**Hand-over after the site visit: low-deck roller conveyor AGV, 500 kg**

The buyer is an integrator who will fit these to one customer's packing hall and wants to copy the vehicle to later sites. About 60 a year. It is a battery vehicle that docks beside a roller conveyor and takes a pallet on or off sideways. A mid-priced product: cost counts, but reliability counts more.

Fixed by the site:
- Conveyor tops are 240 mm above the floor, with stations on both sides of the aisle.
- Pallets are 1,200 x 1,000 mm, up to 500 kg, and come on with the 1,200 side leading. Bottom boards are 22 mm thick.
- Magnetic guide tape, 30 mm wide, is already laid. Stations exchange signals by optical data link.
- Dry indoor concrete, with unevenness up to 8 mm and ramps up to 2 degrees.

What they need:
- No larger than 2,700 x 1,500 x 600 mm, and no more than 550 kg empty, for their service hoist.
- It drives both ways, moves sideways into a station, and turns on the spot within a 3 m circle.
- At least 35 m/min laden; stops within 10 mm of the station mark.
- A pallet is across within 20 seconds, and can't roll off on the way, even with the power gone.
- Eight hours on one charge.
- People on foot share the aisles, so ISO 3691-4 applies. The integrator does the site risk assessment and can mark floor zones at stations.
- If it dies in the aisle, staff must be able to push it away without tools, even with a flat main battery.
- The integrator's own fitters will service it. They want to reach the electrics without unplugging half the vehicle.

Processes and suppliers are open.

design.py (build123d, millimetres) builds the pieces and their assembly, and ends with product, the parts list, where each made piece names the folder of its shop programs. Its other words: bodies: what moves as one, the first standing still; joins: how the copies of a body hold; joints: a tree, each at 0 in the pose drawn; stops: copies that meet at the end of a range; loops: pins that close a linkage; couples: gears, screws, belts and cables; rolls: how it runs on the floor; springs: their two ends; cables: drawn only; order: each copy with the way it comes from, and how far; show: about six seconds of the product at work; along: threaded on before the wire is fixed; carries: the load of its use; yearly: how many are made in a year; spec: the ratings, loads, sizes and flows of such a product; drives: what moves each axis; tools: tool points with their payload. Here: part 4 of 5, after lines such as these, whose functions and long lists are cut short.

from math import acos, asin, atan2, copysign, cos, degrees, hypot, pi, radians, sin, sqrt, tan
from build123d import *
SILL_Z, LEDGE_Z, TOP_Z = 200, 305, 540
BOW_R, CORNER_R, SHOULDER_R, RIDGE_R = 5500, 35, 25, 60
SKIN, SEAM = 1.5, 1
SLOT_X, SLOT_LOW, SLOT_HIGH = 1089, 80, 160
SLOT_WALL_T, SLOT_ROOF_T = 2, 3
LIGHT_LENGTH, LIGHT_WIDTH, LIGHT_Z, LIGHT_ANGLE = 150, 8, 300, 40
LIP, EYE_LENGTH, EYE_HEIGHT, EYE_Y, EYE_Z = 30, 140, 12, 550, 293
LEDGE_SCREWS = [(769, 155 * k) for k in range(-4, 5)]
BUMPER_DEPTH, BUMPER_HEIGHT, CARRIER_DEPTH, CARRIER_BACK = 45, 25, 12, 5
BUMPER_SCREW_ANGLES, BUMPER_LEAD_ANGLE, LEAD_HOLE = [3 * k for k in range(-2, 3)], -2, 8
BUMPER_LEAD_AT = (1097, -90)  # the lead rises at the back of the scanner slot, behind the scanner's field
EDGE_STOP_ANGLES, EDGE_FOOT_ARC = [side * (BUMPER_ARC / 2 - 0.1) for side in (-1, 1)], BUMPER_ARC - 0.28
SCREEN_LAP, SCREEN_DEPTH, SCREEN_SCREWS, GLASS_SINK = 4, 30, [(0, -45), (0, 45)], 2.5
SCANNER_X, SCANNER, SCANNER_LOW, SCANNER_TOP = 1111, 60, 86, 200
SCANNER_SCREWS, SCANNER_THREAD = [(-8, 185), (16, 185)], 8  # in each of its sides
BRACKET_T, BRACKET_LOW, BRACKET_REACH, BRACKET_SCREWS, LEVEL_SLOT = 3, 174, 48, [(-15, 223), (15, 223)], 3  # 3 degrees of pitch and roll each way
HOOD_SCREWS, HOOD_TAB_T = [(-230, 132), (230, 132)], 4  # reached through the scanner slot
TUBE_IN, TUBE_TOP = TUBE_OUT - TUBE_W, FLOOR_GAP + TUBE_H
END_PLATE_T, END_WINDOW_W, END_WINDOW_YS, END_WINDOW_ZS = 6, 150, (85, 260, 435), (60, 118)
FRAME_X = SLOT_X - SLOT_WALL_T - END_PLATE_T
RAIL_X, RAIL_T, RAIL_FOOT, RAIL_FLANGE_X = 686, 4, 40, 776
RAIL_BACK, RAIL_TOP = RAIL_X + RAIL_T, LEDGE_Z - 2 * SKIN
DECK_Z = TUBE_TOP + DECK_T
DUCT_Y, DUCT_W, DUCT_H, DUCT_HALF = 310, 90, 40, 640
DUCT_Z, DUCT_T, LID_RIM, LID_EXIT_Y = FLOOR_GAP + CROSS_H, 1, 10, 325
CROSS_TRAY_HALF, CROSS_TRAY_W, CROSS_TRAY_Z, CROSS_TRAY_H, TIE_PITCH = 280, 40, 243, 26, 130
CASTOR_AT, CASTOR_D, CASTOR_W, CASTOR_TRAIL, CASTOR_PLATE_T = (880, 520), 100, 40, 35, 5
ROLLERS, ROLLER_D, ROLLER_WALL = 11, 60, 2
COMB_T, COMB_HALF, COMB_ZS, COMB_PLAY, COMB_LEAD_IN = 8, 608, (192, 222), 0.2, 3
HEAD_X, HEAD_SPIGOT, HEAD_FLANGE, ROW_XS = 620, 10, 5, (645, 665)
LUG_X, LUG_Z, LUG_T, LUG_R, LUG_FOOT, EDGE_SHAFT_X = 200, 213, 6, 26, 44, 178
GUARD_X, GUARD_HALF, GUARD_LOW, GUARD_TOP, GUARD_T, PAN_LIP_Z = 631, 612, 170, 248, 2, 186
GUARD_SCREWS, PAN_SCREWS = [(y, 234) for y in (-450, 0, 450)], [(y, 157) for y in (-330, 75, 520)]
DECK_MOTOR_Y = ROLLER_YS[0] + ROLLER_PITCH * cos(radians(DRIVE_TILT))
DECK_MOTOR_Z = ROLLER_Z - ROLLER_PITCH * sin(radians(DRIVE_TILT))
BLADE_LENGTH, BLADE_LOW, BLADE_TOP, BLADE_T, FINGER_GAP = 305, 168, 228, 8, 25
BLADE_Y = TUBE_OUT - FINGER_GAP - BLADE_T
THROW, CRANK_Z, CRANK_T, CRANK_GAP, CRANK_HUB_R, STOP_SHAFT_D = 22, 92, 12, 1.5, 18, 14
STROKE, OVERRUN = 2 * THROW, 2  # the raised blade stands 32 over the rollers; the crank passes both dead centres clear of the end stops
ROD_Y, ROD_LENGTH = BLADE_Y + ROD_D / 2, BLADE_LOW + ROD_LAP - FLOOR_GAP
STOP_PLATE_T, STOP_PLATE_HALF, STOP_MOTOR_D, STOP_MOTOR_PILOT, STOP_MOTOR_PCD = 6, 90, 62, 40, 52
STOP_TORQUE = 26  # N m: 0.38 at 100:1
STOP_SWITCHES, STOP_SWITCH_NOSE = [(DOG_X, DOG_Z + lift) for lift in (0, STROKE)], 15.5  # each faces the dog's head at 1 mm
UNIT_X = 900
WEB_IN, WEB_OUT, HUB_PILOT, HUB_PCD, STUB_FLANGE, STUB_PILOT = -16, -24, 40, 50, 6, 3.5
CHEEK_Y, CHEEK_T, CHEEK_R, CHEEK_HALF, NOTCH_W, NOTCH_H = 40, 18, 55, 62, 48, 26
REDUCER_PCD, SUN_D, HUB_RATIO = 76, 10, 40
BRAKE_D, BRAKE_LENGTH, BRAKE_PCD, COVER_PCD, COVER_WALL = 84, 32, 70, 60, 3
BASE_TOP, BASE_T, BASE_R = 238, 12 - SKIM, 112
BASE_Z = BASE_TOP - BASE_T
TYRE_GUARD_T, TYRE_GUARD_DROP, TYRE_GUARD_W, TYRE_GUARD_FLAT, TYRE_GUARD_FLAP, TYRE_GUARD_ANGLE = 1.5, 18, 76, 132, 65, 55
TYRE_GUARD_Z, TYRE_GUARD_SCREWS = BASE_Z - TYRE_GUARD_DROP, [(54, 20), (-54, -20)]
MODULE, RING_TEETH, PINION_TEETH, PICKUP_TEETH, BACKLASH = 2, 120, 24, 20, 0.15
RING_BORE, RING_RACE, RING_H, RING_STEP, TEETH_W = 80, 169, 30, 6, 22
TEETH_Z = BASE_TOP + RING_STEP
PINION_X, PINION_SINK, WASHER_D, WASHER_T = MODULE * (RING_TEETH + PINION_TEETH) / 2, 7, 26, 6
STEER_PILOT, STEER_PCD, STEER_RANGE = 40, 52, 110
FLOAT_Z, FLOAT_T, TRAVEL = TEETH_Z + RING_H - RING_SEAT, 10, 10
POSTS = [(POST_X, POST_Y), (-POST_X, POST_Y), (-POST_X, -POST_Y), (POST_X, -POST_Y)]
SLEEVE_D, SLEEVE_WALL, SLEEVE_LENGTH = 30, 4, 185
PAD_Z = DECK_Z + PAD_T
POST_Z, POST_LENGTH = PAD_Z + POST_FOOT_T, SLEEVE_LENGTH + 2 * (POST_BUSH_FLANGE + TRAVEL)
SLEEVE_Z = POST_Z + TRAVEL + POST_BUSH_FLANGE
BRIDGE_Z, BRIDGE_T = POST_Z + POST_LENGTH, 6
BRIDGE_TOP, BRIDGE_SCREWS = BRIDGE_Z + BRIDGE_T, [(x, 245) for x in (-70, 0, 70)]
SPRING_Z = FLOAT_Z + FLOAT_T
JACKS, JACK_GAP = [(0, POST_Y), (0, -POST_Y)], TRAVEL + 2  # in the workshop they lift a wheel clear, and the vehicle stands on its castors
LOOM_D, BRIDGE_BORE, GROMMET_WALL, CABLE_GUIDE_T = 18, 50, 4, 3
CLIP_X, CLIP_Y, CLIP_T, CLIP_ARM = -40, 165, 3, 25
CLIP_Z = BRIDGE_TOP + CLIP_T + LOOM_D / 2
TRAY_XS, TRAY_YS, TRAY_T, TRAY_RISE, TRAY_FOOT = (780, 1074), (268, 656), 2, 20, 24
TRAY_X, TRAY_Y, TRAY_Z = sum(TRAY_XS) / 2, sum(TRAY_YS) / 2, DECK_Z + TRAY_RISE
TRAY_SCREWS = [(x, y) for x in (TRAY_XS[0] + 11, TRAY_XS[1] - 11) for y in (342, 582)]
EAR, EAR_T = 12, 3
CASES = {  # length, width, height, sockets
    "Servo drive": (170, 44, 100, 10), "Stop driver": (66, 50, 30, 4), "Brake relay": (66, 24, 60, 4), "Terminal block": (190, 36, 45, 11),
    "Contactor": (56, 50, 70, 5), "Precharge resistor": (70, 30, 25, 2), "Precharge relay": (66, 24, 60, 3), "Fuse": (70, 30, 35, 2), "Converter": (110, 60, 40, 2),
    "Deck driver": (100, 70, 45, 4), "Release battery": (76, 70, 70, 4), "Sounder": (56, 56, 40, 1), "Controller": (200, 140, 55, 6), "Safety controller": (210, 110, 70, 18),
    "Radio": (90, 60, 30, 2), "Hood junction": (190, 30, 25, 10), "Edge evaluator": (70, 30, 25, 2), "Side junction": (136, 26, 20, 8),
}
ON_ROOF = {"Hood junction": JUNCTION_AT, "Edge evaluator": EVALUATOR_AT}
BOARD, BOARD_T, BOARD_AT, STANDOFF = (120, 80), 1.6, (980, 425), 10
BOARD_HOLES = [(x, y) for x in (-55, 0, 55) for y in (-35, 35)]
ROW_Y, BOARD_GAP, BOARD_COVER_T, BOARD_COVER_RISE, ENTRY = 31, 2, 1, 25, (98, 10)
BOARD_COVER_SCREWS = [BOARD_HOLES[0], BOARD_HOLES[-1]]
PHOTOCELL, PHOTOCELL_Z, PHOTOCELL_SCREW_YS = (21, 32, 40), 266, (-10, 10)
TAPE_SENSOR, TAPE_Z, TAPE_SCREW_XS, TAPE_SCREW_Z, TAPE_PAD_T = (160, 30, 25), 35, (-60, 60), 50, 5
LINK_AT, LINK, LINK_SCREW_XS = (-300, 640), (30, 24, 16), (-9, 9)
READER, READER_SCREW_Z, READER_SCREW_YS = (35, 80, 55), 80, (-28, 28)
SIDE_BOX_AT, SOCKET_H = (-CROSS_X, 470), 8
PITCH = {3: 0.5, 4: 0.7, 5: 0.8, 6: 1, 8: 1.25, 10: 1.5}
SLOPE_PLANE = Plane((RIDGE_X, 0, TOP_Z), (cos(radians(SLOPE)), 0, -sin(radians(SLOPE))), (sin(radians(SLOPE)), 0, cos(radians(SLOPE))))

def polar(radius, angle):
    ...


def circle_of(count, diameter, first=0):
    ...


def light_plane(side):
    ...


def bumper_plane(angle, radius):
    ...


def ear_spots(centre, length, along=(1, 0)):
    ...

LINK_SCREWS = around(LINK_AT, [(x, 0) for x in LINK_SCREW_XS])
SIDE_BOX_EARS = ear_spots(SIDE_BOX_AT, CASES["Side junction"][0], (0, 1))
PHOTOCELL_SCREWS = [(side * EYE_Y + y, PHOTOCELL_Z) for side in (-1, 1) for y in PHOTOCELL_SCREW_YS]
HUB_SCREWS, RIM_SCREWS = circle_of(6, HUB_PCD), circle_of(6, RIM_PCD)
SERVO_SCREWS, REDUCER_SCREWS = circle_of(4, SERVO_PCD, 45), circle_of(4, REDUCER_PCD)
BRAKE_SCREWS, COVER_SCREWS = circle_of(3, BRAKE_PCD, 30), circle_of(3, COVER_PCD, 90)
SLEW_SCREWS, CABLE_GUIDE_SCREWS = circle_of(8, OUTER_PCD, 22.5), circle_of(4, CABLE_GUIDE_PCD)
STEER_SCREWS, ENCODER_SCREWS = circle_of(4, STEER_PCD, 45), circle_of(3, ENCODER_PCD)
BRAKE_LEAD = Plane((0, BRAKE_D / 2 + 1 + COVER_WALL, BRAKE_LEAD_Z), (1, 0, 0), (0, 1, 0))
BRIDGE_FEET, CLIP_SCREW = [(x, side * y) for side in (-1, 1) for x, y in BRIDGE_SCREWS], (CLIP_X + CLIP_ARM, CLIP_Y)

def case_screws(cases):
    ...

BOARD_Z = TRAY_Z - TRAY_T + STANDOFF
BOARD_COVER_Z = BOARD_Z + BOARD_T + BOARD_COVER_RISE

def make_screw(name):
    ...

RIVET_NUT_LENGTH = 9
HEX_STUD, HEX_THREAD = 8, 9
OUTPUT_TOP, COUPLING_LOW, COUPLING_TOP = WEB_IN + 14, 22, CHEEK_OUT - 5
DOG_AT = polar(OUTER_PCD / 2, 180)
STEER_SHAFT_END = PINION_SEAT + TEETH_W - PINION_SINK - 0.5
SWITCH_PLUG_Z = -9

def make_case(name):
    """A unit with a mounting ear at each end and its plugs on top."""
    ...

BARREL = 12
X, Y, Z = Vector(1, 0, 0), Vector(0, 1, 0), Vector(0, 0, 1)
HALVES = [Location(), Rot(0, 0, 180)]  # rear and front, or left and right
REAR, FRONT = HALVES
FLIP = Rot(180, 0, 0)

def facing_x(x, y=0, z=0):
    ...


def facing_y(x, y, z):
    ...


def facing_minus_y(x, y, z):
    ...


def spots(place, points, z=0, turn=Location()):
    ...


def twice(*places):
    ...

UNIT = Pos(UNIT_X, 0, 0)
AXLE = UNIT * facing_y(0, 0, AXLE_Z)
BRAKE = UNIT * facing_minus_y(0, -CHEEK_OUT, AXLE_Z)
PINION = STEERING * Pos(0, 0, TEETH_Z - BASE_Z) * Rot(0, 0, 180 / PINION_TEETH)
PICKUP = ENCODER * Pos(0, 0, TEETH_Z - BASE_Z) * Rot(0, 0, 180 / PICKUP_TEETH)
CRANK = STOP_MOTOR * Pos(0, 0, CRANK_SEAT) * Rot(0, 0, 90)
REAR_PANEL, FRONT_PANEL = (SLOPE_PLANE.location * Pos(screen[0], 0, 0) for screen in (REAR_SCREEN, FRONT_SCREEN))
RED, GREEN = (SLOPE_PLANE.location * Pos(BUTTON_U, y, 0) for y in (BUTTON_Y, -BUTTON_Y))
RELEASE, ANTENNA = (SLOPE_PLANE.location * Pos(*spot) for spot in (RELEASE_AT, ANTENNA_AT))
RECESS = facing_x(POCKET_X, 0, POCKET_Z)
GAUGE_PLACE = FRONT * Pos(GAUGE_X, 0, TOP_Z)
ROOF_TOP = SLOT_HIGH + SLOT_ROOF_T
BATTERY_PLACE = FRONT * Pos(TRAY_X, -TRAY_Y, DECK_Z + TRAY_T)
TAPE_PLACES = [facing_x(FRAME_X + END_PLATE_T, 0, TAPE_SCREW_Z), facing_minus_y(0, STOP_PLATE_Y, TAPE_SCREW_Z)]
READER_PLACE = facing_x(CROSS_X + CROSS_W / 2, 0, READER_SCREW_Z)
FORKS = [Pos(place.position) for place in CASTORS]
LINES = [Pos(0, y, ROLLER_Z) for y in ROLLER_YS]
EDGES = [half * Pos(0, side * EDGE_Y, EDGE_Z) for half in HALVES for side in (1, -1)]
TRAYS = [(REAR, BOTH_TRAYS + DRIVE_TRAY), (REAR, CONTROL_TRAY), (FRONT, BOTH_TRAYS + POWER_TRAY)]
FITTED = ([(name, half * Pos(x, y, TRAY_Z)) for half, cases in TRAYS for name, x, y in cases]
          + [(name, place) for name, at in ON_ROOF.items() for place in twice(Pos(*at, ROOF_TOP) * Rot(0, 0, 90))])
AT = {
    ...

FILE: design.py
    "Cable guide screw": twice(*spots(UNIT, CABLE_GUIDE_SCREWS, BASE_TOP + RING_H + CABLE_GUIDE_T)),

    "Floating plate": twice(UNIT * Pos(0, 0, FLOAT_Z)), "Slew screw": twice(*spots(UNIT, SLEW_SCREWS, FLOAT_Z + FLOAT_T)),
    "Tyre guard": twice(UNIT * Pos(0, 0, TYRE_GUARD_Z)), "Tyre guard spacer": twice(*spots(UNIT, TYRE_GUARD_SCREWS, BASE_Z, FLIP)),
    "Tyre guard screw": twice(*spots(UNIT, TYRE_GUARD_SCREWS, TYRE_GUARD_Z - TYRE_GUARD_T, FLIP)),
    "Post sleeve": twice(*spots(UNIT, POSTS, SLEEVE_Z)), "Post bush": twice(*spots(UNIT, POSTS, SLEEVE_Z + SLEEVE_LENGTH), *spots(UNIT, POSTS, SLEEVE_Z, FLIP)),
    "Spring": twice(*spots(UNIT, POSTS, SPRING_Z)), "Post": twice(*spots(UNIT, POSTS, POST_Z)),
    "Post foot": twice(*[UNIT * half * Pos(0, 0, PAD_Z) for half in HALVES]), "Bridge screw": twice(*spots(UNIT, BRIDGE_FEET, POST_Z)),
    "Bridge": twice(UNIT * Pos(0, 0, BRIDGE_Z)), "Bridge grommet": twice(UNIT * Pos(0, 0, BRIDGE_Z)),
    "Post screw": twice(*spots(UNIT, POSTS, BRIDGE_TOP), *spots(UNIT, POSTS, PAD_Z, FLIP)),
    "Jack screw": twice(*spots(UNIT, JACKS, BRIDGE_TOP + JACK_GAP)), "Jack nut": twice(*spots(UNIT, JACKS, SPRING_Z)),
    "Loom clip": twice(UNIT * Pos(CLIP_X, CLIP_Y, BRIDGE_TOP)), "Clip screw": twice(UNIT * Pos(*CLIP_SCREW, BRIDGE_TOP + CLIP_T)),

    "Drive tray": [REAR], "Control tray": [REAR], "Power tray": [FRONT], "Battery tray": [BATTERY_PLACE], "Battery": [BATTERY_PLACE],
    "Battery strap": [BATTERY_PLACE * Pos(0, y - TRAY_Y, 0) for _, y in TRAY_SCREWS[:2]],
    "Tray screw": [screw for half, side, seat in ((REAR, 1, 1), (REAR, -1, 1), (FRONT, 1, 1), (FRONT, -1, 2))
                   for screw in spots(half, [(x, side * y) for x, y in TRAY_SCREWS], DECK_Z + seat * TRAY_T)],
    **{name: [place for other, place in FITTED if other == name] for name in CASES if name != "Side junction"},
    "Side junction": twice(Pos(*SIDE_BOX_AT, DUCT_Z) * Rot(0, 0, 90)), "Junction screw": twice(*spots(Location(), SIDE_BOX_EARS, DUCT_Z + EAR_T)),
    "Clinch nut": [nut for half, cases in TRAYS for nut in spots(half, case_screws(cases), TRAY_Z - TRAY_T, FLIP)]
    + spots(facing_x(RAIL_X - GUARD_T), GUARD_SCREWS, turn=FLIP),
    "Case screw": [screw for name, place in FITTED for screw in spots(place, ear_spots((0, 0), CASES[name][0]), EAR_T)],
    "IO board": twice(Pos(*BOARD_AT, BOARD_Z)), "Standoff": twice(*spots(Pos(*BOARD_AT), BOARD_HOLES, TRAY_Z - TRAY_T)),
    "Board screw": twice(*spots(Pos(*BOARD_AT), BOARD_HOLES[1:-1], BOARD_Z + BOARD_T), *spots(Pos(*BOARD_AT), BOARD_COVER_SCREWS, BOARD_COVER_Z + BOARD_COVER_T)),
    "Cover spacer": twice(*spots(Pos(*BOARD_AT), BOARD_COVER_SCREWS, BOARD_Z + BOARD_T)), "Board cover": twice(Pos(*BOARD_AT, BOARD_COVER_Z) * FLIP),
    "Entry strip": twice(*spots(Pos(*BOARD_AT), [(0, -ROW_Y), (0, ROW_Y)], BOARD_COVER_Z)),
    "Photocell": twice(facing_x(RAIL_BACK, -EYE_Y, PHOTOCELL_Z), facing_x(RAIL_BACK, EYE_Y, PHOTOCELL_Z)),
    "Photocell screw": twice(*spots(facing_x(RAIL_BACK + PHOTOCELL[0]), PHOTOCELL_SCREWS)),
    "Sensor pad": twice(*TAPE_PLACES), "Tape sensor": twice(*[place * Pos(0, 0, TAPE_PAD_T) for place in TAPE_PLACES]),
    "Tape sensor screw": twice(*[place * Pos(x, 0, TAPE_PAD_T + TAPE_SENSOR[1]) for place in TAPE_PLACES for x in TAPE_SCREW_XS]),
    "Optical link": twice(Pos(*LINK_AT, TUBE_TOP)), "Link screw": twice(*spots(Location(), LINK_SCREWS, TUBE_TOP + LINK[2])),
    "Tag reader": [READER_PLACE], "Reader screw": spots(READER_PLACE, [(y, 0) for y in READER_SCREW_YS], READER[0]),

    "Hood wrap": HALVES, "Apron": HALVES, "Rear hood top": [REAR], "Front hood top": [FRONT], "Rear ledge": [REAR], "Front ledge": [FRONT],
    "Slot floor": twice(Pos(0, 0, SLOT_LOW - SKIN)), "Slot roof": twice(Pos(0, 0, SLOT_HIGH)),
    "Slot wall": twice(*[Pos(SLOT_X - SLOT_WALL_T / 2, 0, 0) * half for half in (FRONT, REAR)]),
    "Hood tab": twice(*[Pos(SLOT_X - SLOT_WALL_T, y, DECK_Z) for y, _ in HOOD_SCREWS]), "Hood screw": twice(*spots(facing_x(SLOT_X), HOOD_SCREWS)),
    "Antenna": [ANTENNA], "Release button": [RELEASE], "Release contacts": [RELEASE * Pos(0, 0, -SKIN)],
    "Lead grommet": twice(BRAKE * BRAKE_LEAD.location, bumper_plane(BUMPER_LEAD_ANGLE, BOW_R - SKIN).location,
                          Pos(*BUMPER_LEAD_AT, SLOT_LOW - SKIN) * FLIP, Pos(*BUMPER_LEAD_AT, ROOF_TOP)),
    "Ledge screw": twice(*spots(Location(), LEDGE_SCREWS, LEDGE_Z)), "Switch pocket": twice(RECESS),
    "Bumper carrier": HALVES, "Sensing edge": HALVES,
    "Edge stop screw": twice(*[bumper_plane(angle, BOW_R + CARRIER_BACK).location * FLIP for angle in EDGE_STOP_ANGLES]),
    "Bumper screw": twice(*[bumper_plane(angle, BOW_R - SKIN).location for angle in BUMPER_SCREW_ANGLES]),
    "Scanner": twice(Pos(SCANNER_X, 0, 0)), "Scanner bracket": twice(Pos(FRAME_X + END_PLATE_T, 0, 0)),
    "Scanner screw": twice(*[facing(SCANNER_X + x, side * (SCANNER / 2 + BRACKET_T), z) for facing, side in ((facing_y, 1), (facing_minus_y, -1)) for x, z in SCANNER_SCREWS]),
    "Bracket screw": twice(*spots(facing_x(FRAME_X + END_PLATE_T + BRACKET_T), BRACKET_SCREWS)),
    "Rear screen": [REAR_PANEL], "Rear screen glass": [REAR_PANEL], "Rear screen clamp": [REAR_PANEL * Pos(0, 0, -SCREEN_DEPTH)],
    "Front screen": [FRONT * FRONT_PANEL], "Front screen glass": [FRONT * FRONT_PANEL], "Front screen clamp": [FRONT * FRONT_PANEL * Pos(0, 0, -SCREEN_DEPTH)],
    "Screen screw": [screw for panel in (REAR_PANEL, FRONT * FRONT_PANEL) for screw in spots(panel, SCREEN_SCREWS, -SCREEN_DEPTH - TRAY_T, FLIP)],
    "Gauge": [GAUGE_PLACE], "Gauge display": [GAUGE_PLACE * Pos(0, 0, 0.5)],
    "Legend plate": twice(RED), "Stop button": twice(RED * Pos(0, 0, 1)), "Stop contacts": twice(RED * Pos(0, 0, -SKIN)),
    "Start button": twice(GREEN), "Start cap": twice(GREEN * Pos(0, 0, 8)), "Start contacts": twice(GREEN * Pos(0, 0, -SKIN)),
    "Isolator handle": [FRONT * RECESS], "Isolator": [FRONT * RECESS * Pos(0, 0, -SKIN)],
    "Charging socket": [RECESS], "Charging contacts": [RECESS * Pos(0, 0, -SKIN)],
    "Corner light": twice(light_plane(-1).location, light_plane(1).location),
}
AT["End screw"] = [washer * Pos(0, 0, WASHER_T) for washer in AT["End washer"]]

SCREWS = {  # all but the jack screws go in with medium thread locker
    "Duct screw": "ISO7380 M4x8", "Castor screw": "ISO4762 M8x12", "Shaft screw": "ISO4762 M8x20", "Lug screw": "ISO4762 M5x12",
    "Guide screw": "ISO4762 M6x12", "Deck motor screw": "ISO4762 M6x16", "Set screw": "ISO4026 M4x8", "Pillar screw": "ISO4762 M8x20",
    "Stop motor screw": "ISO7380 M5x16", "Blade screw": "ISO7380 M8x20", "Blade dog": "ISO4017 M10x16", "Stop plate screw": "ISO4762 M6x12", "End screw": "ISO7380 M6x16",
    "Hub screw": "ISO4762 M6x25", "Reducer screw": "ISO4762 M6x30", "Motor screw": "ISO4762 M5x20", "Brake screw": "ISO4762 M5x40",
    "Cover screw": "ISO7380 M4x10", "Dog screw": "ISO4017 M8x12", "Cheek screw": "ISO4762 M8x50", "Ring screw": "ISO4762 M8x30",
    "Steering screw": "ISO4762 M5x20", "Encoder screw": "ISO4762 M3x16", "Cable guide screw": "ISO7380 M4x10", "Slew screw": "ISO4762 M8x20",
    "Jack screw": "ISO4017 M10x150", "Post screw": "ISO4762 M10x25", "Bridge screw": "ISO4762 M8x20", "Tray screw": "ISO4762 M6x12",
    "Case screw": "ISO4762 M4x8", "Board screw": "ISO4762 M3x8", "Photocell screw": "ISO4762 M4x25", "Tape sensor screw": "ISO4762 M5x40",
    "Link screw": "ISO4762 M4x20", "Reader screw": "ISO4762 M4x45", "Hood screw": "ISO7380 M6x8", "Ledge screw": "ISO7380 M4x8",
    "Bumper screw": "ISO7380 M4x6", "Scanner screw": "ISO7380 M4x10", "Bracket screw": "ISO4762 M5x8", "Screen screw": "ISO4762 M4x8",
    "Guard screw": "ISO4762 M4x8", "Pan screw": "ISO4762 M4x6", "Junction screw": "ISO4762 M4x12", "Rim screw": "ISO4762 M6x16", "Buffer screw": "ISO4017 M8x12",
    "Tyre guard screw": "ISO7380 M4x8", "Clip screw": "ISO7380 M6x10", "Edge stop screw": "ISO4762 M4x5",
    "Cross tray screw": "ISO4762 M4x5", "Wall screw": "ISO4762 M5x8", "Load sensor screw": "ISO7380 M4x16",
}


def placed(name, shape=None):
    """Every copy of a piece at its place."""
    shape = shape or (make_screw(SCREWS[name]) if name in SCREWS else make_case(name))
    return [place * shape for place in AT[name]]


def each(name, half=None, *picks):
    """The names of a piece's copies: all, those of one half of the vehicle, or some of these."""
    names = [f"{name}-{k + 1}" for k in range(len(AT[name]))]
    if half is not None:
        names = names[half * len(names) // 2:(half + 1) * len(names) // 2]
    return [names[k] for k in picks] if picks else names


def some(name, *numbers):
    return [f"{name}-{k + 1}" for k in numbers]


def of_half(half, *names):
    return [copy for name in names for copy in each(name, half)]


def turned(half, vector):
    return [round(value, 6) + 0.0 for value in (HALVES[half] * Pos(*vector)).position]


def put(copies, way=None, travel=60, half=0):
    return {"put": copies, "from": turned(half, way), "travel": travel} if way is not None else {"put": copies}


def aside(name, steps, way, travel, half=0):
    """A group that is built on the bench and then put in as one."""
    return [{"group": name, "steps": steps}, put([f"@{name}"], way, travel, half)]


def hinge(name, on, at, axis, half=0, **more):
    return {"name": name, "type": "hinge", "on": on, "moves": name, "at": turned(half, at), "axis": turned(half, axis), **more}


def female(size, points, start, end, pitch=None):
    return [{"male": False, "d": size, "pitch": pitch or PITCH[size], "from": [*point, start], "to": [*point, end]} for point in points]


YELLOW, GREY, BLACK, ZINC, ALLOY = "#f0e614 paint", "#8c8e90 paint", "black paint", "zinc steel", "aluminium"
S235, DC01, GALVANISED, AL6061, BRONZE = "mild steel S235", "steel DC01", "galvanised steel DX51D", "aluminium 6061-T6", "phosphor bronze"
S355, FREE_CUTTING = "structural steel S355", "free-cutting steel 11SMnPb30"
MADE = {
    **dict.fromkeys(["Side tube", "Cross tube", "Sill", "Roller rail", "Castor deck", "Seat pad", "End plate", "Slot tongue", "Lug", "Hood tab"], (S235, YELLOW)),
    **dict.fromkeys(["Roller comb", "Bumper beam"], (S355, YELLOW)),
    **dict.fromkeys(["Hood wrap", "Apron", "Front hood top", "Rear hood top", "Slot floor", "Slot roof", "Slot wall", "Switch pocket", "Front ledge", "Rear ledge"], (DC01, YELLOW)),
    **dict.fromkeys(["Guide tube", "Guide flare", "Guide cap", "Guide post", "Chain guard", "Chain pan", "Drive guard", "Motor plate"], (S235, GREY)),
    **dict.fromkeys(["Guide foot", "Bridge", "Post foot"], (S355, GREY)),
    **dict.fromkeys(["Roller tube", "Edge tube", "Roller shaft", "Edge shaft", "Stop plate", "End washer", "Cable guide", "Battery strap"], (S235, ZINC)),
    **dict.fromkeys(["Duct", "Drive tray", "Control tray", "Power tray", "Battery tray", "Scanner bracket"], (GALVANISED, ZINC)),
    **dict.fromkeys(["Front screen clamp", "Rear screen clamp", "Duct lid", "Tyre guard", "Board cover"], (GALVANISED, ZINC)),
    **dict.fromkeys(["Left well wall", "Right well wall"], ("aluminium 5052-H32", ALLOY)),
    **dict.fromkeys(["Roller cap", "Edge cap", "Sprocket head"], (S355, ZINC)),
    "Base plate": (S235, "blackened steel"), "Floating plate": (S355, "blackened steel"), "Post sleeve": (S355, "blackened steel"),
    **dict.fromkeys(["Hub", "Stub axle", "Drive sprocket", "Crank"], ("steel C45", "blackened steel")),
    **dict.fromkeys(["Brake cover", "Sensor pad"], (AL6061, ALLOY)),
    **dict.fromkeys(["Motor cheek", "Brake cheek"], (AL6061, ALLOY)),
    **dict.fromkeys(["Stop rod", "Crank pin", "Diamond pin", "Pinion"], ("alloy steel 42CrMo4", "steel")),
    "Stop blade": (S355, BLACK), "Cross tray": (DC01, BLACK),
    "Spacer": (FREE_CUTTING, ZINC), "Pillar": (FREE_CUTTING, ZINC), "Stop bush": (BRONZE, "bronze"), "Post": ("hardened shaft steel", "steel"),
    "Bumper carrier": ("aluminium 6063-T6", BLACK), "Pickup gear": ("acetal (POM)", "white plastic"),
    "Spring": ("spring steel", "blackened steel"), "IO board": ("FR4", "green plastic"),
}

CASTOR = "swivel castor 100 x 40, polyurethane on cast iron, 450 kg"
TYRE = "bolt-on tyre 200 x 70 x 150, polyurethane cast on a flanged steel band"
HUB_REDUCER = "planetary hub reducer 40:1, 100 N m, with through sun shaft and output bearing"
TRACTION = "servo motor 48 V 400 W 3000 rpm, 60 flange, with encoder"
STEERER = "servo gearmotor 48 V 200 W with encoder and planetary gearbox 40:1"
SLEWING = "four-point slewing bearing 80 x 244 x 36, sealed, 120 teeth of module 2"
HOLDING_BRAKE = "spring-applied brake 24 V 12 W 2 N m"
ABSOLUTE = "multi-turn absolute safety encoder 38 mm, 24 V"
DECK_GEARMOTOR = "brushless DC motor 48 V 200 W with gearbox 50:1 and holding brake"
STOP_GEARMOTOR = "brushless DC motor 48 V 120 W with planetary gearbox 100:1"
PANEL, SMALL_PANEL = "touch screen 7 inch 24 V 6 W", "touch screen 4.3 inch 24 V 3 W"
METER, PUSH = "battery gauge 24 V, CAN, snap-in", "push button head 22 mm, green"
M22 = [{"male": True, "d": 22, "pitch": 1, "from": [0, 0, 0], "to": [0, 0, -BARREL]}]
RING_NUT = female(22, [(0, 0)], 0, -BARREL, pitch=1)
SCREEN_THREADS = female(4, SCREEN_SCREWS, -SCREEN_DEPTH, 8 - SCREEN_DEPTH)
BOUGHT = {  # name, finish, grams, threads
    "Castor plate": (CASTOR, ZINC, 750), "Castor fork": (CASTOR, ZINC, 700), "Castor wheel": (CASTOR, "#c8501e plastic", 850),
    "Chain": ("roller chain 08B-1, 32 links with joining link", "dark steel", 280),
    "Tyre": (TYRE, "#d2691e rubber", 950), "Tyre band": (TYRE, "steel", 1720),
    "Hub reducer": (HUB_REDUCER, "steel", 1400, female(6, REDUCER_SCREWS, CHEEK_Y, CHEEK_Y - 15)),
    "Hub reducer output": (HUB_REDUCER, "steel", 520, female(6, HUB_SCREWS, WEB_IN, OUTPUT_TOP)), "Sun shaft": (HUB_REDUCER, "steel", 120),
    "Main bearing inner": ("ball bearing 61818-2RS", "steel", 120), "Main bearing outer": ("ball bearing 61818-2RS", "steel", 160),
    "Hub seal": ("lip seal 95 x 115 x 9, NBR", "black rubber", 50),
    "Traction motor": (TRACTION, BLACK, 1050), "Traction rotor": (TRACTION, "steel", 350),
    "Brake": (HOLDING_BRAKE, "steel", 850, female(4, COVER_SCREWS, BRAKE_LENGTH, BRAKE_LENGTH - 9)), "Brake disc": (HOLDING_BRAKE, "dark steel", 90),
    "Slewing ring": (SLEWING, "blackened steel", 4600, female(8, SLEW_SCREWS, RING_H, RING_H - 16) + female(8, [DOG_AT], 0, 14)),
    "Slewing hub": (SLEWING, "blackened steel", 3700, female(4, CABLE_GUIDE_SCREWS, RING_H, RING_H - 10)),
    "Steering motor": (STEERER, BLACK, 1000), "Steering reducer": (STEERER, ALLOY, 950, female(5, STEER_SCREWS, 0, -10)),
    "Steering shaft": (STEERER, "steel", 90, female(6, [(0, 0)], STEER_SHAFT_END, STEER_SHAFT_END - 15)),
    "Encoder": (ABSOLUTE, ALLOY, 110, female(3, ENCODER_SCREWS, 0, -6)), "Encoder shaft": (ABSOLUTE, "steel", 12),
    **{name: (f"inductive {kind} M8 x 1, flush, 2 mm, 24 V, with lock nut and angled plug", "nickel", 20, [{"male": True, "d": 8, "pitch": 1, "from": [0, 0, 0], "to": [0, 0, nose]}])
       for name, kind, nose in (("Proximity switch", "proximity switch", BASE_T), ("Stop switch", "safety proximity switch, 2 OSSD,", STOP_SWITCH_NOSE))},
    "Deck gearmotor": (DECK_GEARMOTOR, BLACK, 3700), "Deck shaft": (DECK_GEARMOTOR, "steel", 110),
    "Stop gearmotor": (STOP_GEARMOTOR, BLACK, 1900, female(5, circle_of(4, STOP_MOTOR_PCD, 45), 0, -12)),
    "Stop shaft": (STOP_GEARMOTOR, "steel", 90), "Circlip": ("circlip DIN 471 15 x 1, spring steel", "blackened steel", 0.7),
    "Post bush": ("flanged plain bush 20 x 23 x 21.5, steel-backed PTFE, maintenance-free", "dark steel", 19),
    "Guide grommet": ("rubber grommet 18 x 26 x 3", "black rubber", 4), "Bridge grommet": ("rubber grommet 50 x 58 x 6", "black rubber", 13),
    "Lid grommet": ("rubber grommet 28 x 36 x 1", "black rubber", 5), "Wall grommet": ("rubber grommet 18 x 26 x 1.5", "black rubber", 4),
    "Loom clip": ("rubber-lined steel P-clip 18", ZINC, 15), "Entry strip": ("slit cable entry grommet 98 x 10 x 1, EPDM rubber", "black rubber", 4),
    **{name: (f"hexagon spacer M{size} x {length}, male and female, steel", ZINC, grams,
              [{"male": True, "d": size, "pitch": PITCH[size], "from": [0, 0, 0], "to": [0, 0, -HEX_STUD]}] + female(size, [(0, 0)], length, length - HEX_THREAD))
       for name, size, length, grams in (("Duct spacer", 4, DUCT_H, 13), ("Tyre guard spacer", 4, TYRE_GUARD_DROP, 6), ("Cover spacer", 3, BOARD_COVER_RISE, 5))},
    "Port grommet": ("oval rubber grommet 84 x 34 x 4", "black rubber", 6),
    "Lead grommet": ("rubber sleeve grommet 4 x 8", "black rubber", 1),
    "Deck edge strip": ("self-adhesive rubber edge strip for 8 mm", "black rubber", 5), "End edge strip": ("self-adhesive rubber edge strip for 6 mm", "black rubber", 4),
    "Rivet nut": ("blind rivet nut M4, steel, flush head", ZINC, 1, female(4, [(0, 0)], 0, -RIVET_NUT_LENGTH)),
    "Antenna": ("flush-mount Wi-Fi antenna for metal panels, passive, self-adhesive rim", "#f0e614 plastic", 60),
    "Battery": ("battery LiFePO4 48 V 80 Ah in a steel case, with protection board, fuses, thermistors and CAN", "#2c3e50 paint", 38000),
    "Servo drive": ("servo drive 48 V 15 A, 45 A peak, CANopen, with STO, safe speed and position, brake output and limit inputs", BLACK, 600),
    "Stop driver": ("brushless motor driver 48 V 8 A, with STO", BLACK, 130), "Deck driver": ("brushless motor driver 48 V 10 A, CANopen, with STO and brake output", BLACK, 350),
    "Terminal block": ("fused distribution block, 48 V 80 A and 24 V 10 A", "grey plastic", 350),
    "Contactor": ("DC contactor 48 V 100 A with mirror contact, coil 24 V with diode", "black plastic", 400), "Fuse": ("fuse 80 A 58 V in its holder", "black plastic", 90),
    "Precharge resistor": ("resistor 22 ohm 100 W in an aluminium case", ALLOY, 110),
    "Brake relay": ("relay module 24 V, force-guided, 2 NO in series and 1 NC, 6 A, with a diode input for the release", "#e8c800 plastic", 90),
    "Precharge relay": ("relay module, coil 24 V, force-guided, 2 NO in series and 1 NC, 60 V DC 6 A", "#e8c800 plastic", 90),
    "Release battery": ("back-up module 24 V 2.5 Ah LiFePO4, with charger, protection board, thermistor and fused outputs", "#2c3e50 plastic", 700),
    "Converter": ("DC-DC converter 48 V to 24 V 240 W", ALLOY, 500), "Sounder": ("sounder 24 V 2 W", "black plastic", 90),
    "Controller": ("AGV controller 24 V 12 W, CANopen and Ethernet", ALLOY, 1200), "Radio": ("Wi-Fi client 24 V 4 W", "grey plastic", 200),
    "Safety controller": ("modular safety controller 24 V 14 W, PL e, 48 safe inputs and 32 safe outputs", "#e8c800 plastic", 1100),
    "Edge evaluator": ("evaluator for an 8k2 contact edge, 24 V 1 W, 2 safety contacts", "#e8c800 plastic", 80),
    "Hood junction": ("M12 junction box, 8 ports wired singly to 2 trunk plugs, 24 V", "grey plastic", 230), "Side junction": ("M8 junction box, 6 ports wired singly to 2 trunk plugs, 24 V", "grey plastic", 120),
    "Load sensor": ("diffuse photocell with background suppression, 400 mm, 24 V 0.5 W", "black plastic", 15),
    "Photocell": ("through-beam photocell (sender or receiver) 24 V 0.5 W", "black plastic", 35), "Tape sensor": ("magnetic tape sensor 16 points, 24 V 1 W", "black plastic", 220),
    "Optical link": ("optical data link 24 V 1 W", "black plastic", 30), "Tag reader": ("RFID tag reader 24 V 2 W", "black plastic", 200),
    "Scanner": ("safety laser scanner 270 degrees, 24 V 4 W, 2 OSSD, switched fields", "black plastic", 250,
                [{"male": False, "d": 4, "pitch": PITCH[4], "from": [x, side * SCANNER / 2, z], "to": [x, side * (SCANNER / 2 - SCANNER_THREAD), z]}
                 for side in (-1, 1) for x, z in SCANNER_SCREWS]),
    "Sensing edge": ("safety contact edge 25 x 33, EPDM rubber, with 8k2 end resistor", "black rubber", 750),
    "Front screen": (PANEL, "#3a3a3c plastic", 520, SCREEN_THREADS), "Front screen glass": (PANEL, "#0a96f0 plastic", 80),
    "Rear screen": (SMALL_PANEL, "#3a3a3c plastic", 240, SCREEN_THREADS), "Rear screen glass": (SMALL_PANEL, "#0a96f0 plastic", 30),
    "Gauge": (METER, "#8a8c88 plastic", 30), "Gauge display": (METER, "#9cc83c plastic", 2),
    "Stop button": ("emergency stop head 22 mm, mushroom 40, twist to release", "#d81010 plastic", 40, M22),
    "Legend plate": ("emergency stop legend plate 60", "#f0e614 plastic", 3),
    "Stop contacts": ("contact block 2 NC 24 V with ring nut", "black plastic", 35, RING_NUT),
    "Start button": (PUSH, "black plastic", 18, M22), "Start cap": (PUSH, "#18a028 plastic", 3),
    "Start contacts": ("contact block 2 NO 24 V with ring nut", "black plastic", 30, RING_NUT),
    "Release button": ("push button head 22 mm, flush, spring return", "#f0e614 plastic", 15, M22),
    "Release contacts": ("contact block 2 NO and 1 NC, 24 V DC 3 A, with ring nut", "black plastic", 40, RING_NUT),
    "Isolator handle": ("isolator handle 22 mm, red", "#d81010 plastic", 45, M22), "Isolator": ("battery isolator switch 48 V 100 A with ring nut", "black plastic", 200, RING_NUT),
    "Charging socket": ("charging socket 48 V 20 A with pilot contact, 22 mm", "#d81010 plastic", 50, M22), "Charging contacts": ("socket terminal housing with ring nut", "black plastic", 90, RING_NUT),
    "Corner light": ("LED light strip 150 mm, 24 V 2 W, smoked lens", "#1c1420 plastic", 25),
}
STANDARD = {**SCREWS, "Pillar washer": "ISO7089 M8", "Jack nut": "ISO4032 M10", "Clinch nut": "CLINCH M4",
            "Dowel": "ISO2338 6x30", "Standoff": "STANDOFF M3x10", "Roller bearing inner": "BEARING 6202",
            "Roller bearing outer": "BEARING 6202", "Edge bearing inner": "BEARING 6902", "Edge bearing outer": "BEARING 6902",
            "Stub bearing inner": "BEARING 6205", "Stub bearing outer": "BEARING 6205", "Crank bearing inner": "BEARING 6000", "Crank bearing outer": "BEARING 6000"}
pieces = {name: {"folder": name.lower().replace(" ", "_"), "material": material, "finish": finish} for name, (material, finish) in MADE.items()}
pieces |= {name: dict(zip(("bought", "finish", "grams", "threads"), facts)) for name, facts in BOUGHT.items()}
pieces |= {name: {"bought": standard} for name, standard in STANDARD.items()}
for name in ("Guide grommet", "Bridge grommet", "Lid grommet", "Wall grommet", "Port grommet", "Entry strip", "Lead grommet", "Deck edge strip", "End edge strip", "Sensing edge", "Hub seal"):
    pieces[name]["material"] = "rubber"
pieces["Circlip"] |= {"material": "spring steel", "flexible": True}
pieces["Ledge screw"]["finish"] = pieces["Hood screw"]["finish"] = YELLOW

bodies, joins, joints, stops, couples, loops, springs, drives = {"frame": ["Side tube-1"]}, [], [], [], [], [], [], []
ENDS, SIDES = ("rear", "front"), ("far", "near")


def join(kind, firsts, seconds):
    """Joins copies in pairs; a single copy on one side goes with each of the other."""
    count = max(len(firsts), len(seconds))
    joins.extend([first, second, kind] for first, second in zip(firsts * (count // len(firsts)), seconds * (count // len(seconds))))


def case_screws_of(*copies):
    names = [f"{name}-{sum(other == name for other, _ in FITTED[:k + 1])}" for k, (name, _) in enumerate(FITTED)]
    return some("Case screw", *[2 * names.index(copy) + k for copy in copies for k in (0, 1)])


# The frame is MIG welded in a jig, milled at its seat pads and painted as one.
frame_steps = [put(some("Side tube", 0)), put(each("Cross tube"), -Y), put(some("Side tube", 1), -Y)]
for h in (0, 1):
    rail, decks, end = each("Roller rail", h), each("Castor deck", h), each("End plate", h)
    frame_steps += [put(rail, Z, 280), put(each("Roller comb", h), -X, 20, h), put(decks, X, 400, h), put(end, X, 60, h), put(each("Bumper beam", h), X, 60, h),
                    put(each("Slot tongue", h), X, 60, h), put(each("Seat pad", h), Z)]
    join("weld", of_half(h, "Roller comb", "Bumper beam", "Slot tongue", "Seat pad"), rail + end + end + decks)
    for first in (each("Cross tube", h), rail, end):
        join("weld", first, each("Side tube"))
    join("weld", decks, some("Side tube", h, 1 - h))
    join("weld", decks, rail)
    join("weld", decks, end)
    join("weld", each("Sill", h), each("Side tube", h) + each("Roller rail"))
frame_steps += [put(each("Sill", h), Y, 60, h) for h in (0, 1)]
order = list(frame_steps)

# Castors, ducts and the sensors under the vehicle
for k, (place, name) in enumerate(zip(FORKS, ("rear far", "rear near", "front near", "front far"))):
    bodies |= {f"{name} castor": some("Castor fork", k), f"{name} castor wheel": some("Castor wheel", k)}
    joints += [hinge(f"{name} castor", "frame", place.position + Z * TUBE_TOP, Z),
               hinge(f"{name} castor wheel", f"{name} castor", place.position + Vector(CASTOR_TRAIL, 0, CASTOR_D / 2), Y)]
    order.append(put([f"Castor {part}-{k + 1}" for part in ("plate", "fork", "wheel")], -Z, 150))
join("crimp", some("Rivet nut", 1, 4, 6, 7, 8, 9, 12, 13), some("Cross tube", 0))
join("crimp", some("Rivet nut", 0, 2, 3, 5, 10, 11), some("Cross tube", 1))
order += [put(some("Rivet nut", *range(8)), Z, 20), put(some("Rivet nut", 8, 9, 12, 13), X, 20), put(some("Rivet nut", 10, 11), -X, 20)]
order += [put(each("Castor screw"), -Z, 150), put(each("Duct"), Z, 220), put(each("Duct spacer"), Z), put(each("Duct lid"), Z, 180), put(each("Duct screw"), Z),
          put(each("Lid grommet"), Z), put(each("Optical link"), Z), put(each("Link screw"), Z),
          put(each("Tag reader"), X), put(each("Reader screw"), X), put(each("Side junction"), Z, 220), put(each("Junction screw"), Z)]
for h in (0, 1):
    order += [put(each("Port grommet", h), X, 30, h), put(each("Photocell", h), Z), put(each("Photocell screw", h), X, 40, h),
              put(each("Sensor pad", h, 0), -Z), put(each("Tape sensor", h, 0), -Z), put(each("Tape sensor screw", h, 0, 1), X, 60, h)]
    order += [put(each("Deck edge strip", h), -X, 20, h), put(each("End edge strip", h), Z, 20),
              {"put": each("Cross tray", h), "path": [turned(h, X * 100), [0, 0, 100]]}, put(each("Cross tray screw", h), X, 30, h),
              put(each("Load sensor", h, 1), -X, 40, h), put(each("Load sensor screw", h, 2, 3), -X, 40, h)]
    join("snap", each("Port grommet", h), each("Roller rail", h))
    join("snap", each("Lid grommet", h), each("Duct lid", h))
    join("glue", of_half(h, "Deck edge strip", "End edge strip"), of_half(h, "Castor deck", "End plate"))

# Load stops: a Scotch yoke, which stands at a dead centre up and down. The rods take their places from the bushes before the blade screws are tightened.
# The deck then draws the pallet back to the middle, and the other blade rises.
for h, side in enumerate(SIDES):
    crank, roller, stop = f"{side} crank", f"{side} crank roller", f"{side} stop"
    a = lambda *names: of_half(h, *names)
    go = lambda copies, way, travel=60: put(copies, way, travel, h)
    set_screw = some("Set screw", 3 + h)
    bodies[crank] = a("Crank", "Stop shaft", "Crank pin", "Crank bearing inner") + set_screw
    bodies[roller] = a("Crank bearing outer")
    bodies[stop] = a("Stop blade", "Stop rod", "Blade screw", "Blade dog")
    pin = (0, BLADE_Y + BLADE_T / 2, CRANK_Z - THROW)
    joints += [hinge(crank, "frame", CRANK.position, Y, h, range=[0, 180]), hinge(roller, crank, pin, Y, h),
               {"name": stop, "type": "slide", "on": "frame", "moves": stop, "at": turned(h, (0, ROD_Y, TUBE_TOP)), "axis": [0, 0, 1], "range": [-OVERRUN, STROKE + OVERRUN]}]
    loops.append({"between": [stop, roller], "type": "slot", "at": turned(h, pin), "axis": turned(h, Y), "along": turned(h, X)})
    stops += [{"joint": stop, "at": -OVERRUN, "between": a("Stop blade", "Side tube")}, {"joint": stop, "at": STROKE + OVERRUN, "between": a("Blade dog", "Side tube")}]
    drives.append({"joint": crank, "by": a("Stop gearmotor", "Stop shaft"), "rated": STOP_TORQUE, "peak": 2 * STOP_TORQUE, "speed": 180})
    join("press", a("Stop bush"), a("Side tube"))
    join("press", a("Crank", "Crank bearing inner"), a("Crank pin"))
    order += [go(a("Stop bush"), Z, 200), *aside(f"{side} blade", [put(a("Stop blade")), go(a("Stop rod"), Y, 30), go(a("Blade screw"), -Y, 30)], Z, 200),
              go(a("Blade dog"), -Y)]
    order += [{"group": f"{side} stop drive", "steps": [
        put(a("Stop plate")), go(a("Stop gearmotor", "Stop shaft"), -Y), go(a("Stop motor screw"), Y, 30),
        *aside(f"{side} crank arm", [put(a("Crank pin")), go(a("Crank bearing inner", "Crank bearing outer"), -Y, 30), go(a("Crank"), -Y, 30)], Y, 30, h),
        go(set_screw, Z, 20), go(a("Stop switch"), -Y, 30), go(each("Load sensor", h, 0), Y, 30), go(each("Load sensor screw", h, 0, 1), Y, 30),
        go(each("Sensor pad", h, 1), -Y), go(each("Tape sensor", h, 1), -Y), go(each("Tape sensor screw", h, 2, 3), -Y)]},
        {"put": [f"@{side} stop drive"], "path": [turned(h, -Y * 50), [0, 0, 260]]}, go(a("Stop plate screw"), -Y, 30)]

# Roller deck: the gearmotor drives the first roller, and each roller the next
bodies["deck"] = each("Deck shaft") + each("Drive sprocket") + some("Set screw", 2)
joints.append(hinge("deck", "frame", (ROW_XS[0], DECK_MOTOR_Y, DECK_MOTOR_Z), X))
drives.append({"joint": "deck", "by": ["Deck gearmotor-1", "Deck shaft-1"], "rated": 25, "peak": 40, "speed": 360, "brake": True})  # 0.64 N m at 50:1; 11 m/min
past_comb = [turned(0, -X * (COMB_T + 4)), [0, 0, 260]]
order += [{"put": each("Drive guard"), "path": past_comb}, put(each("Pillar"), -X), put(each("Pillar screw", 0), X, 30),
          {"put": each("Chain pan"), "path": past_comb}, put(each("Pan screw"), -X, 30)]
order += aside("deck drive", [put(each("Motor plate")), put(["Deck gearmotor-1", "Deck shaft-1"], -X), put(each("Deck motor screw"), -X, 30),
                              put(each("Drive sprocket"), X), put(some("Set screw", 2), Y, 30)], Z, 260)
order += [put(each("Pillar washer"), -X, 20), put(each("Pillar screw", 1), -X, 30)]

for k in range(ROLLERS + len(EDGES)):
    e, pair = k - ROLLERS, (2 * k, 2 * k + 1)
    kind, own = ("Roller", pair) if e < 0 else ("Edge", (2 * e, 2 * e + 1))
    outers, inners = some(f"{kind} bearing outer", *own), some(f"{kind} bearing inner", *own)
    if e < 0:
        name, h, tube, shaft, ends = f"roller {k + 1}", 0, some("Roller tube", k), some("Roller shaft", k), some("Sprocket head", k) + some("Roller cap", k)
        joints.append(hinge(name, "frame", LINES[k].position, X))
        couples.append({"follows": name, "drive": f"roller {k}" if k else "deck", "belt": f"Chain-{k + 1}",
                        "between": ends[:1] + (some("Sprocket head", k - 1) if k else each("Drive sprocket"))})
    else:
        name, h, tube, shaft, ends = f"edge roller {e + 1}", e // 2, some("Edge tube", e), some("Edge shaft", e), some("Edge cap", *own)
        joints.append(hinge(name, "frame", EDGES[e].position + Vector(turned(h, X)) * (LUG_X + RAIL_X) / 2, X))
    bodies[name] = tube + ends + outers
    join("weld", ends, tube)
    join("press", outers, ends)
    first, second = (put([outer, inner], way, 60, h) for outer, inner, way in zip(outers, inners, (X, -X)))
    if e < 0:
        clips = some("Circlip", *own)
        join("snap", clips, shaft)
        steps = [first, *aside(f"{name} shaft", [put(shaft), put(clips[:1], X, 40)], -X, 2 * RAIL_X + 20), put(clips[1:], X, 30), second]
    else:
        steps = [first, second, put(shaft, X, 2 * RAIL_X + 20, h), put(some("Spacer", own[0]), X, 60, h), put(some("Spacer", own[1]), -X, 60, h), put(some("Lug", e), -X, 60, h)]
    order += aside(name, [put(tube), put(ends[:1], X, 60, h), put(ends[1:], -X, 60, h), *steps], Z, 200)
    order.append(put(some("Shaft screw", k), X, 30, h))
order += [put(each("Lug screw"), Z, 30), *[{"put": [chain], "in_place": "wound"} for chain in each("Chain")]]  # each is closed by its joining link
CLINCH_NUTS = iter(each("Clinch nut"))
*tray_nuts, guard_nuts = [[next(CLINCH_NUTS) for _ in holes] for holes in [case_screws(cases) for _, cases in TRAYS] + [GUARD_SCREWS]]
join("press", guard_nuts, each("Chain guard"))
order += aside("chain guard", [put(each("Chain guard")), put(guard_nuts, -X, 20)], Z, 150) + [put(each("Guard screw"), X, 30)]
for h, end in enumerate(ENDS):
    tube, flares, caps, posts, feet = (each(f"Guide {part}", h) for part in ("tube", "flare", "cap", "post", "foot"))
    for firsts, seconds in ((flares, tube), (caps, flares), (posts, tube), (feet, posts)):
        join("weld", firsts, seconds)
    ends = [put([part[k]], Y * way, 60, h) for part in (flares, caps) for k, way in enumerate((1, -1))]
    order += [{"group": f"{end} guide", "steps": [put(tube), *ends, put(posts, -Z), put(feet, -Z)]},
              {"put": [f"@{end} guide"], "path": [turned(h, -X * 70), [0, 0, 220]]}, put(each("Guide screw", h), X, 30, h)]

# Steer-drive units; the jack screws draw the bridge down on the springs. The post screws are left snug, and get their torque once the feet are
# fast on the seat pads and the jack screws have run the slide through its travel.
upper, lower = range(len(POSTS)), range(len(POSTS), 2 * len(POSTS))
for h, end in enumerate(ENDS):
    float_, steer, wheel, rotor, pinion, pickup = (f"{end} {part}" for part in ("suspension", "steering", "wheel", "rotor", "pinion", "pickup"))
    a = lambda *names: of_half(h, *names)
    go = lambda copies, way, travel=60: put(copies, way, travel, h)
    bodies[float_] = a("Floating plate", "Post sleeve", "Post bush", "Jack screw", "Jack nut", "Slewing ring", "Slew screw", "Dog screw")
    bodies[steer] = a("Base plate", "Slewing hub", "Cheek screw", "Ring screw", "Dowel", "Diamond pin", "Motor cheek", "Brake cheek", "Hub reducer", "Reducer screw",
                      "Main bearing inner", "Stub bearing outer", "Traction motor", "Motor screw", "Brake", "Brake screw", "Brake cover", "Cover screw",
                      "Steering motor", "Steering reducer", "Steering screw", "Encoder", "Encoder screw", "Cable guide", "Guide grommet",
                      "Cable guide screw", "Buffer screw", "Tyre guard", "Tyre guard spacer", "Tyre guard screw", "Proximity switch") + each("Lead grommet", h, 0)
    bodies[wheel] = a("Tyre", "Tyre band", "Rim screw", "Hub", "Stub axle", "Hub screw", "Hub reducer output", "Main bearing outer", "Stub bearing inner", "Hub seal")
    bodies[rotor] = a("Traction rotor", "Sun shaft", "Brake disc")
    bodies[pinion] = a("Pinion", "Steering shaft", "End washer", "End screw")
    bodies[pickup] = a("Pickup gear", "Encoder shaft") + some("Set screw", h)
    joints += [{"name": float_, "type": "slide", "on": "frame", "moves": float_, "at": turned(h, (UNIT_X, 0, FLOAT_Z)), "axis": [0, 0, 1],
                "range": [-TRAVEL, TRAVEL]},  # the wheel follows dips and bumps of the floor
               hinge(steer, float_, (UNIT_X, 0, TEETH_Z), Z, h, range=[-STEER_RANGE, STEER_RANGE]),
               hinge(wheel, steer, AXLE.position, Y * (1 - 2 * h), h), hinge(rotor, steer, AXLE.position, Y * (1 - 2 * h), h),
               hinge(pinion, steer, PINION.position, Z, h), hinge(pickup, steer, PICKUP.position, Z, h)]
    stops += [{"joint": float_, "at": TRAVEL, "between": each("Post bush", h, 0) + a("Bridge")},
              {"joint": float_, "at": -TRAVEL, "between": each("Post bush", h, len(POSTS)) + each("Post foot", h, 0)}]
    couples += [{"follows": rotor, "drive": wheel, "ratio": HUB_RATIO, "between": a("Sun shaft", "Hub reducer output"), "unit": True},
                {"follows": pinion, "drive": steer, "ratio": RING_TEETH / PINION_TEETH, "between": a("Pinion", "Slewing ring"), "planet": True},
                {"follows": pickup, "drive": steer, "ratio": RING_TEETH / PICKUP_TEETH, "between": a("Pickup gear", "Slewing ring"), "planet": True}]
    springs += [{"copy": copy, "from": [float_, turned(h, (UNIT_X + x, y, SPRING_Z))], "to": ["frame", turned(h, (UNIT_X + x, y, BRIDGE_Z))]}
                for copy, (x, y) in zip(a("Spring"), POSTS)]
    drives += [{"joint": wheel, "by": a("Traction motor", "Traction rotor"), "rated": 45, "peak": 90, "speed": 382, "brake": True},  # 1.27 N m at 40:1; 40 m/min
               {"joint": steer, "by": a("Steering motor", "Steering shaft"), "rated": 80, "peak": 200, "speed": 90}]  # 0.64 N m at 200:1
    for first, second in (("Main bearing outer", "Hub"), ("Hub seal", "Hub"), ("Stub bearing inner", "Stub axle"), ("Post bush", "Post sleeve")):
        join("press", a(first), a(second))
    join("press", a("Dowel", "Diamond pin"), a("Motor cheek"))
    join("weld", a("Post sleeve"), a("Floating plate"))
    join("glue", a("Main bearing inner"), a("Hub reducer"))  # retaining compound keeps the thin ring from creeping; it sets after the hub screws are tight
    join("press", a("Brake disc", "Traction rotor"), a("Sun shaft"))  # push fits that drive by a flat and by a key
    join("press", each("Lead grommet", h), a("Brake cover", "Apron", "Slot floor", "Slot roof"))
    join("snap", a("Guide grommet", "Bridge grommet"), a("Cable guide", "Bridge"))
    order += aside(f"{end} drive unit", [
        put(a("Hub")), go(a("Tyre", "Tyre band"), -Y, 90), go(a("Rim screw"), -Y), go(a("Main bearing outer", "Main bearing inner"), Y), go(a("Hub seal"), Y),
        go(a("Hub reducer", "Hub reducer output", "Sun shaft"), Y, 140), go(a("Stub axle"), -Y, 80), go(a("Hub screw"), -Y),
        go(a("Motor cheek"), Y), go(a("Reducer screw"), Y), go(a("Stub bearing inner", "Stub bearing outer"), -Y), go(a("Brake cheek"), -Y),
        go(a("Brake", "Brake disc"), -Y), go(a("Brake screw"), -Y),  # an anvil backs the sun shaft through the motor cheek's open bore
        go(a("Traction motor", "Traction rotor"), Y), go(a("Motor screw"), Y, 30),  # and here through the brake's bore, before the cover shuts it
        go(a("Brake cover"), -Y), go(a("Cover screw"), -Y), go(each("Lead grommet", h, 0), Z, 20), go(a("Dowel", "Diamond pin"), Z),
        *aside(f"{end} base", [put(a("Base plate")), go(a("Tyre guard spacer"), -Z), go(a("Tyre guard"), -Z), go(a("Tyre guard screw"), -Z)], Z, 90), go(a("Buffer screw"), Z),
        go(a("Proximity switch"), -Z, 20), go(a("Steering motor", "Steering reducer", "Steering shaft"), -Z), go(a("Steering screw"), Z),
        go(a("Encoder", "Encoder shaft"), -Z), go(a("Encoder screw"), Z),
        *aside(f"{end} slewing bearing", [put(a("Slewing hub", "Slewing ring")), go(a("Dog screw"), -Z)], Z, 60),
        go(a("Cheek screw", "Ring screw"), Z, 70), go(a("Pinion"), Z), go(a("End washer"), Z), go(a("End screw"), Z),
        *aside(f"{end} pickup gear", [put(a("Pickup gear")), go(some("Set screw", h), (*polar(1, 180 / PICKUP_TEETH), 0), 20)], Z, 60),
        *aside(f"{end} cable guide", [put(a("Cable guide")), go(a("Guide grommet"), Z)], Z, 60), go(a("Cable guide screw"), Z),
        *aside(f"{end} float", [put(a("Floating plate")), go(a("Post sleeve"), Z, 130), go(each("Post bush", h, *upper), Z, 30), go(each("Post bush", h, *lower), -Z, 30)], Z, 130),
        go(a("Slew screw"), Z), go(a("Spring"), Z, 100), go(a("Post"), Z, 230), go(a("Post foot"), -Z), go(each("Post screw", h, *lower), -Z, 30),
        go(a("Jack nut"), Z), go(a("Bridge"), Z), go(a("Jack screw"), Z, 160), go(each("Post screw", h, *upper), Z), go(a("Bridge grommet"), Z),
        go(a("Loom clip"), Z), go(a("Clip screw"), Z, 30)], Z, 380)
    order.append(go(a("Bridge screw"), Z, 30))
    for wall, ring, out in zip(a("Left well wall", "Right well wall"), a("Wall grommet"), (Y, -Y)):
        join("snap", [ring], [wall])
        order += [{"put": [wall], "path": [turned(h, out * 35), turned(h, X * 90), [0, 0, 260]]}, go([ring], out, 20)]
    order.append(go(a("Wall screw"), Z, 30))
    order += aside(f"{end} scanner", [put(a("Scanner")), go(a("Scanner bracket"), Z), go(each("Scanner screw", h, 0, 1), Y, 20), go(each("Scanner screw", h, 2, 3), -Y, 20)], X, 80, h)
    order.append(go(a("Bracket screw"), X, 70))

# Trays and battery
for name, nuts, h in zip(("Drive tray", "Control tray", "Power tray"), tray_nuts, (0, None, 1)):
    inserts, board = ([], []) if h is None else (each("Standoff", h), [put(each("IO board", h), Z), put(each("Board screw", h, 0, 1, 2, 3) + each("Cover spacer", h), Z)])
    join("press", nuts + inserts, each(name))
    order += aside(name.lower(), [put(each(name)), put(nuts + inserts, -Z, 20), *board], Z, 240)
on_trays = [copy for name in CASES if name not in (*ON_ROOF, "Side junction") for copy in each(name)]
order += [put(each("Battery tray"), Z, 240), put(each("Battery"), Z, 240), put(each("Battery strap"), Z, 290),
          put(each("Tray screw"), Z, 280), put(on_trays, Z, 260), put(case_screws_of(*on_trays), Z, 30)]
for h, end in enumerate(ENDS):
    join("snap", each("Entry strip", h), each("Board cover", h))
    order += aside(f"{end} board cover", [put(each("Board cover", h)), put(each("Entry strip", h), Z, 20)], Z, 220) + [put(each("Board screw", h, 4, 5), Z, 30)]

# Hoods: TIG welded, ground flush and painted, then equipped and lowered on
OUT = SLOPE_PLANE.z_dir
for h, end in enumerate(ENDS):
    a = lambda *names: of_half(h, *names)
    go = lambda copies, way, travel=60: put(copies, way, travel, h)
    wrap, (top, screen, glass, clamp) = a("Hood wrap"), (each(f"{end.title()} {name}") for name in ("hood top", "screen", "screen glass", "screen clamp"))
    head, behind = (("Charging socket", "Charging contacts"), ("Isolator handle", "Isolator"))[h]
    join("weld", top + a("Apron", "Slot floor", "Slot roof", "Switch pocket"), wrap)
    join("weld", a("Apron"), a("Slot floor"))
    for other in ("Slot floor", "Slot roof", "Hood tab"):
        join("weld", a(other), a("Slot wall"))
    join("glue", a("Corner light"), wrap)
    join("snap", a("Sensing edge"), a("Bumper carrier"))
    order += aside(f"{end} hood", [
        put(wrap), go(a("Apron"), -Z), go(a("Slot floor"), -X, 400), go(a("Slot roof"), -X, 400), go(a("Slot wall"), -X, 400), go(a("Hood tab"), -X, 400),
        go(a("Switch pocket"), -X, 400), go(top, Z, 260), go(a("Bumper carrier"), X),
        *[go([screw], (*polar(-1, angle), 0), 30) for screw, angle in zip(a("Bumper screw"), BUMPER_SCREW_ANGLES)],
        *[go([screw], (*polar(1, angle), 0), 30) for screw, angle in zip(a("Edge stop screw"), EDGE_STOP_ANGLES)], go(a("Sensing edge"), X),
        go(each("Lead grommet", h, 1), (*polar(-1, BUMPER_LEAD_ANGLE), 0), 20), go(each("Lead grommet", h, 2), -Z, 20), go(each("Lead grommet", h, 3), Z, 20),
        *[go([light], (*polar(-1, side * LIGHT_ANGLE), 0), 30) for light, side in zip(a("Corner light"), (-1, 1))],
        go(a(*ON_ROOF), -X, 400), go(case_screws_of(*a(*ON_ROOF)), Z, 20),
        *([] if h else [go(each("Antenna") + each("Release button"), OUT), go(each("Release contacts"), -OUT, 30)]),
        go(screen + glass, OUT), go(clamp, -OUT, 40), go(a("Screen screw"), -OUT, 20),
        go(a("Legend plate"), OUT), go(a("Stop button"), OUT), go(a("Start button", "Start cap"), OUT), go(a("Stop contacts", "Start contacts"), -OUT, 30),
        go(each(head), X), {"put": each(behind), "path": [turned(h, -X * 70), [0, 0, -400]]}, *([go(each("Gauge") + each("Gauge display"), Z)] if h else [])], Z, 520)
    order += [go(a("Hood screw"), X, 80), go(each(f"{end.title()} ledge"), Z), go(a("Ledge screw"), Z, 30)]
join("snap", each("Gauge"), each("Front hood top"))
join("glue", each("Antenna"), each("Rear hood top"))

# Each end is wired in its own coordinates
# Whatever crosses a wheel well lies in its cross tray, tied to the slots. Elsewhere the looms are tied every 150 mm to each other, the trays and the
# well walls, which relieves their plugs, but not in their service loops; the ties aren't drawn
# A steering loom is gripped by the guide grommet and by the clip on the bridge. The 800 mm between hang free and pass loose through the
# bridge grommet: 140 degrees a metre at full lock, for torsion cable of 180.
# Each lead from a hood to the frame has a service loop, so that the hood lifts off with its leads plugged in; those that cross a hood are tied under
# its switch pocket, over the scanner's lead.

DROP_X, TRAY_EDGE_X, MOUTH_Y, LANE_Z, UPPER_LANE_Z, NOTCH_Z, PLUG_H = 735, 815, CROSS_TRAY_HALF + 50, 110, 122, BASE_Z + SWITCH_PLUG_Z, 6
LOOP_Y, LOOP_Z, LOOP_R, FAN_Y = -165, 515, 50, 225
LOOM = [Vector(UNIT_X + x, y, z) for x, y, z in ((0, 0, BASE_TOP + RING_H), (0, 0, LOOP_Z), (0, LOOP_Y, LOOP_Z), (CLIP_X, LOOP_Y, CLIP_Z), (CLIP_X, FAN_Y, CLIP_Z))]
POWER, MOTOR, SIGNAL, BUS, SAFETY = "black rubber", "#e87010 rubber", "grey rubber", "#6a3d9a rubber", "#e8c800 rubber"
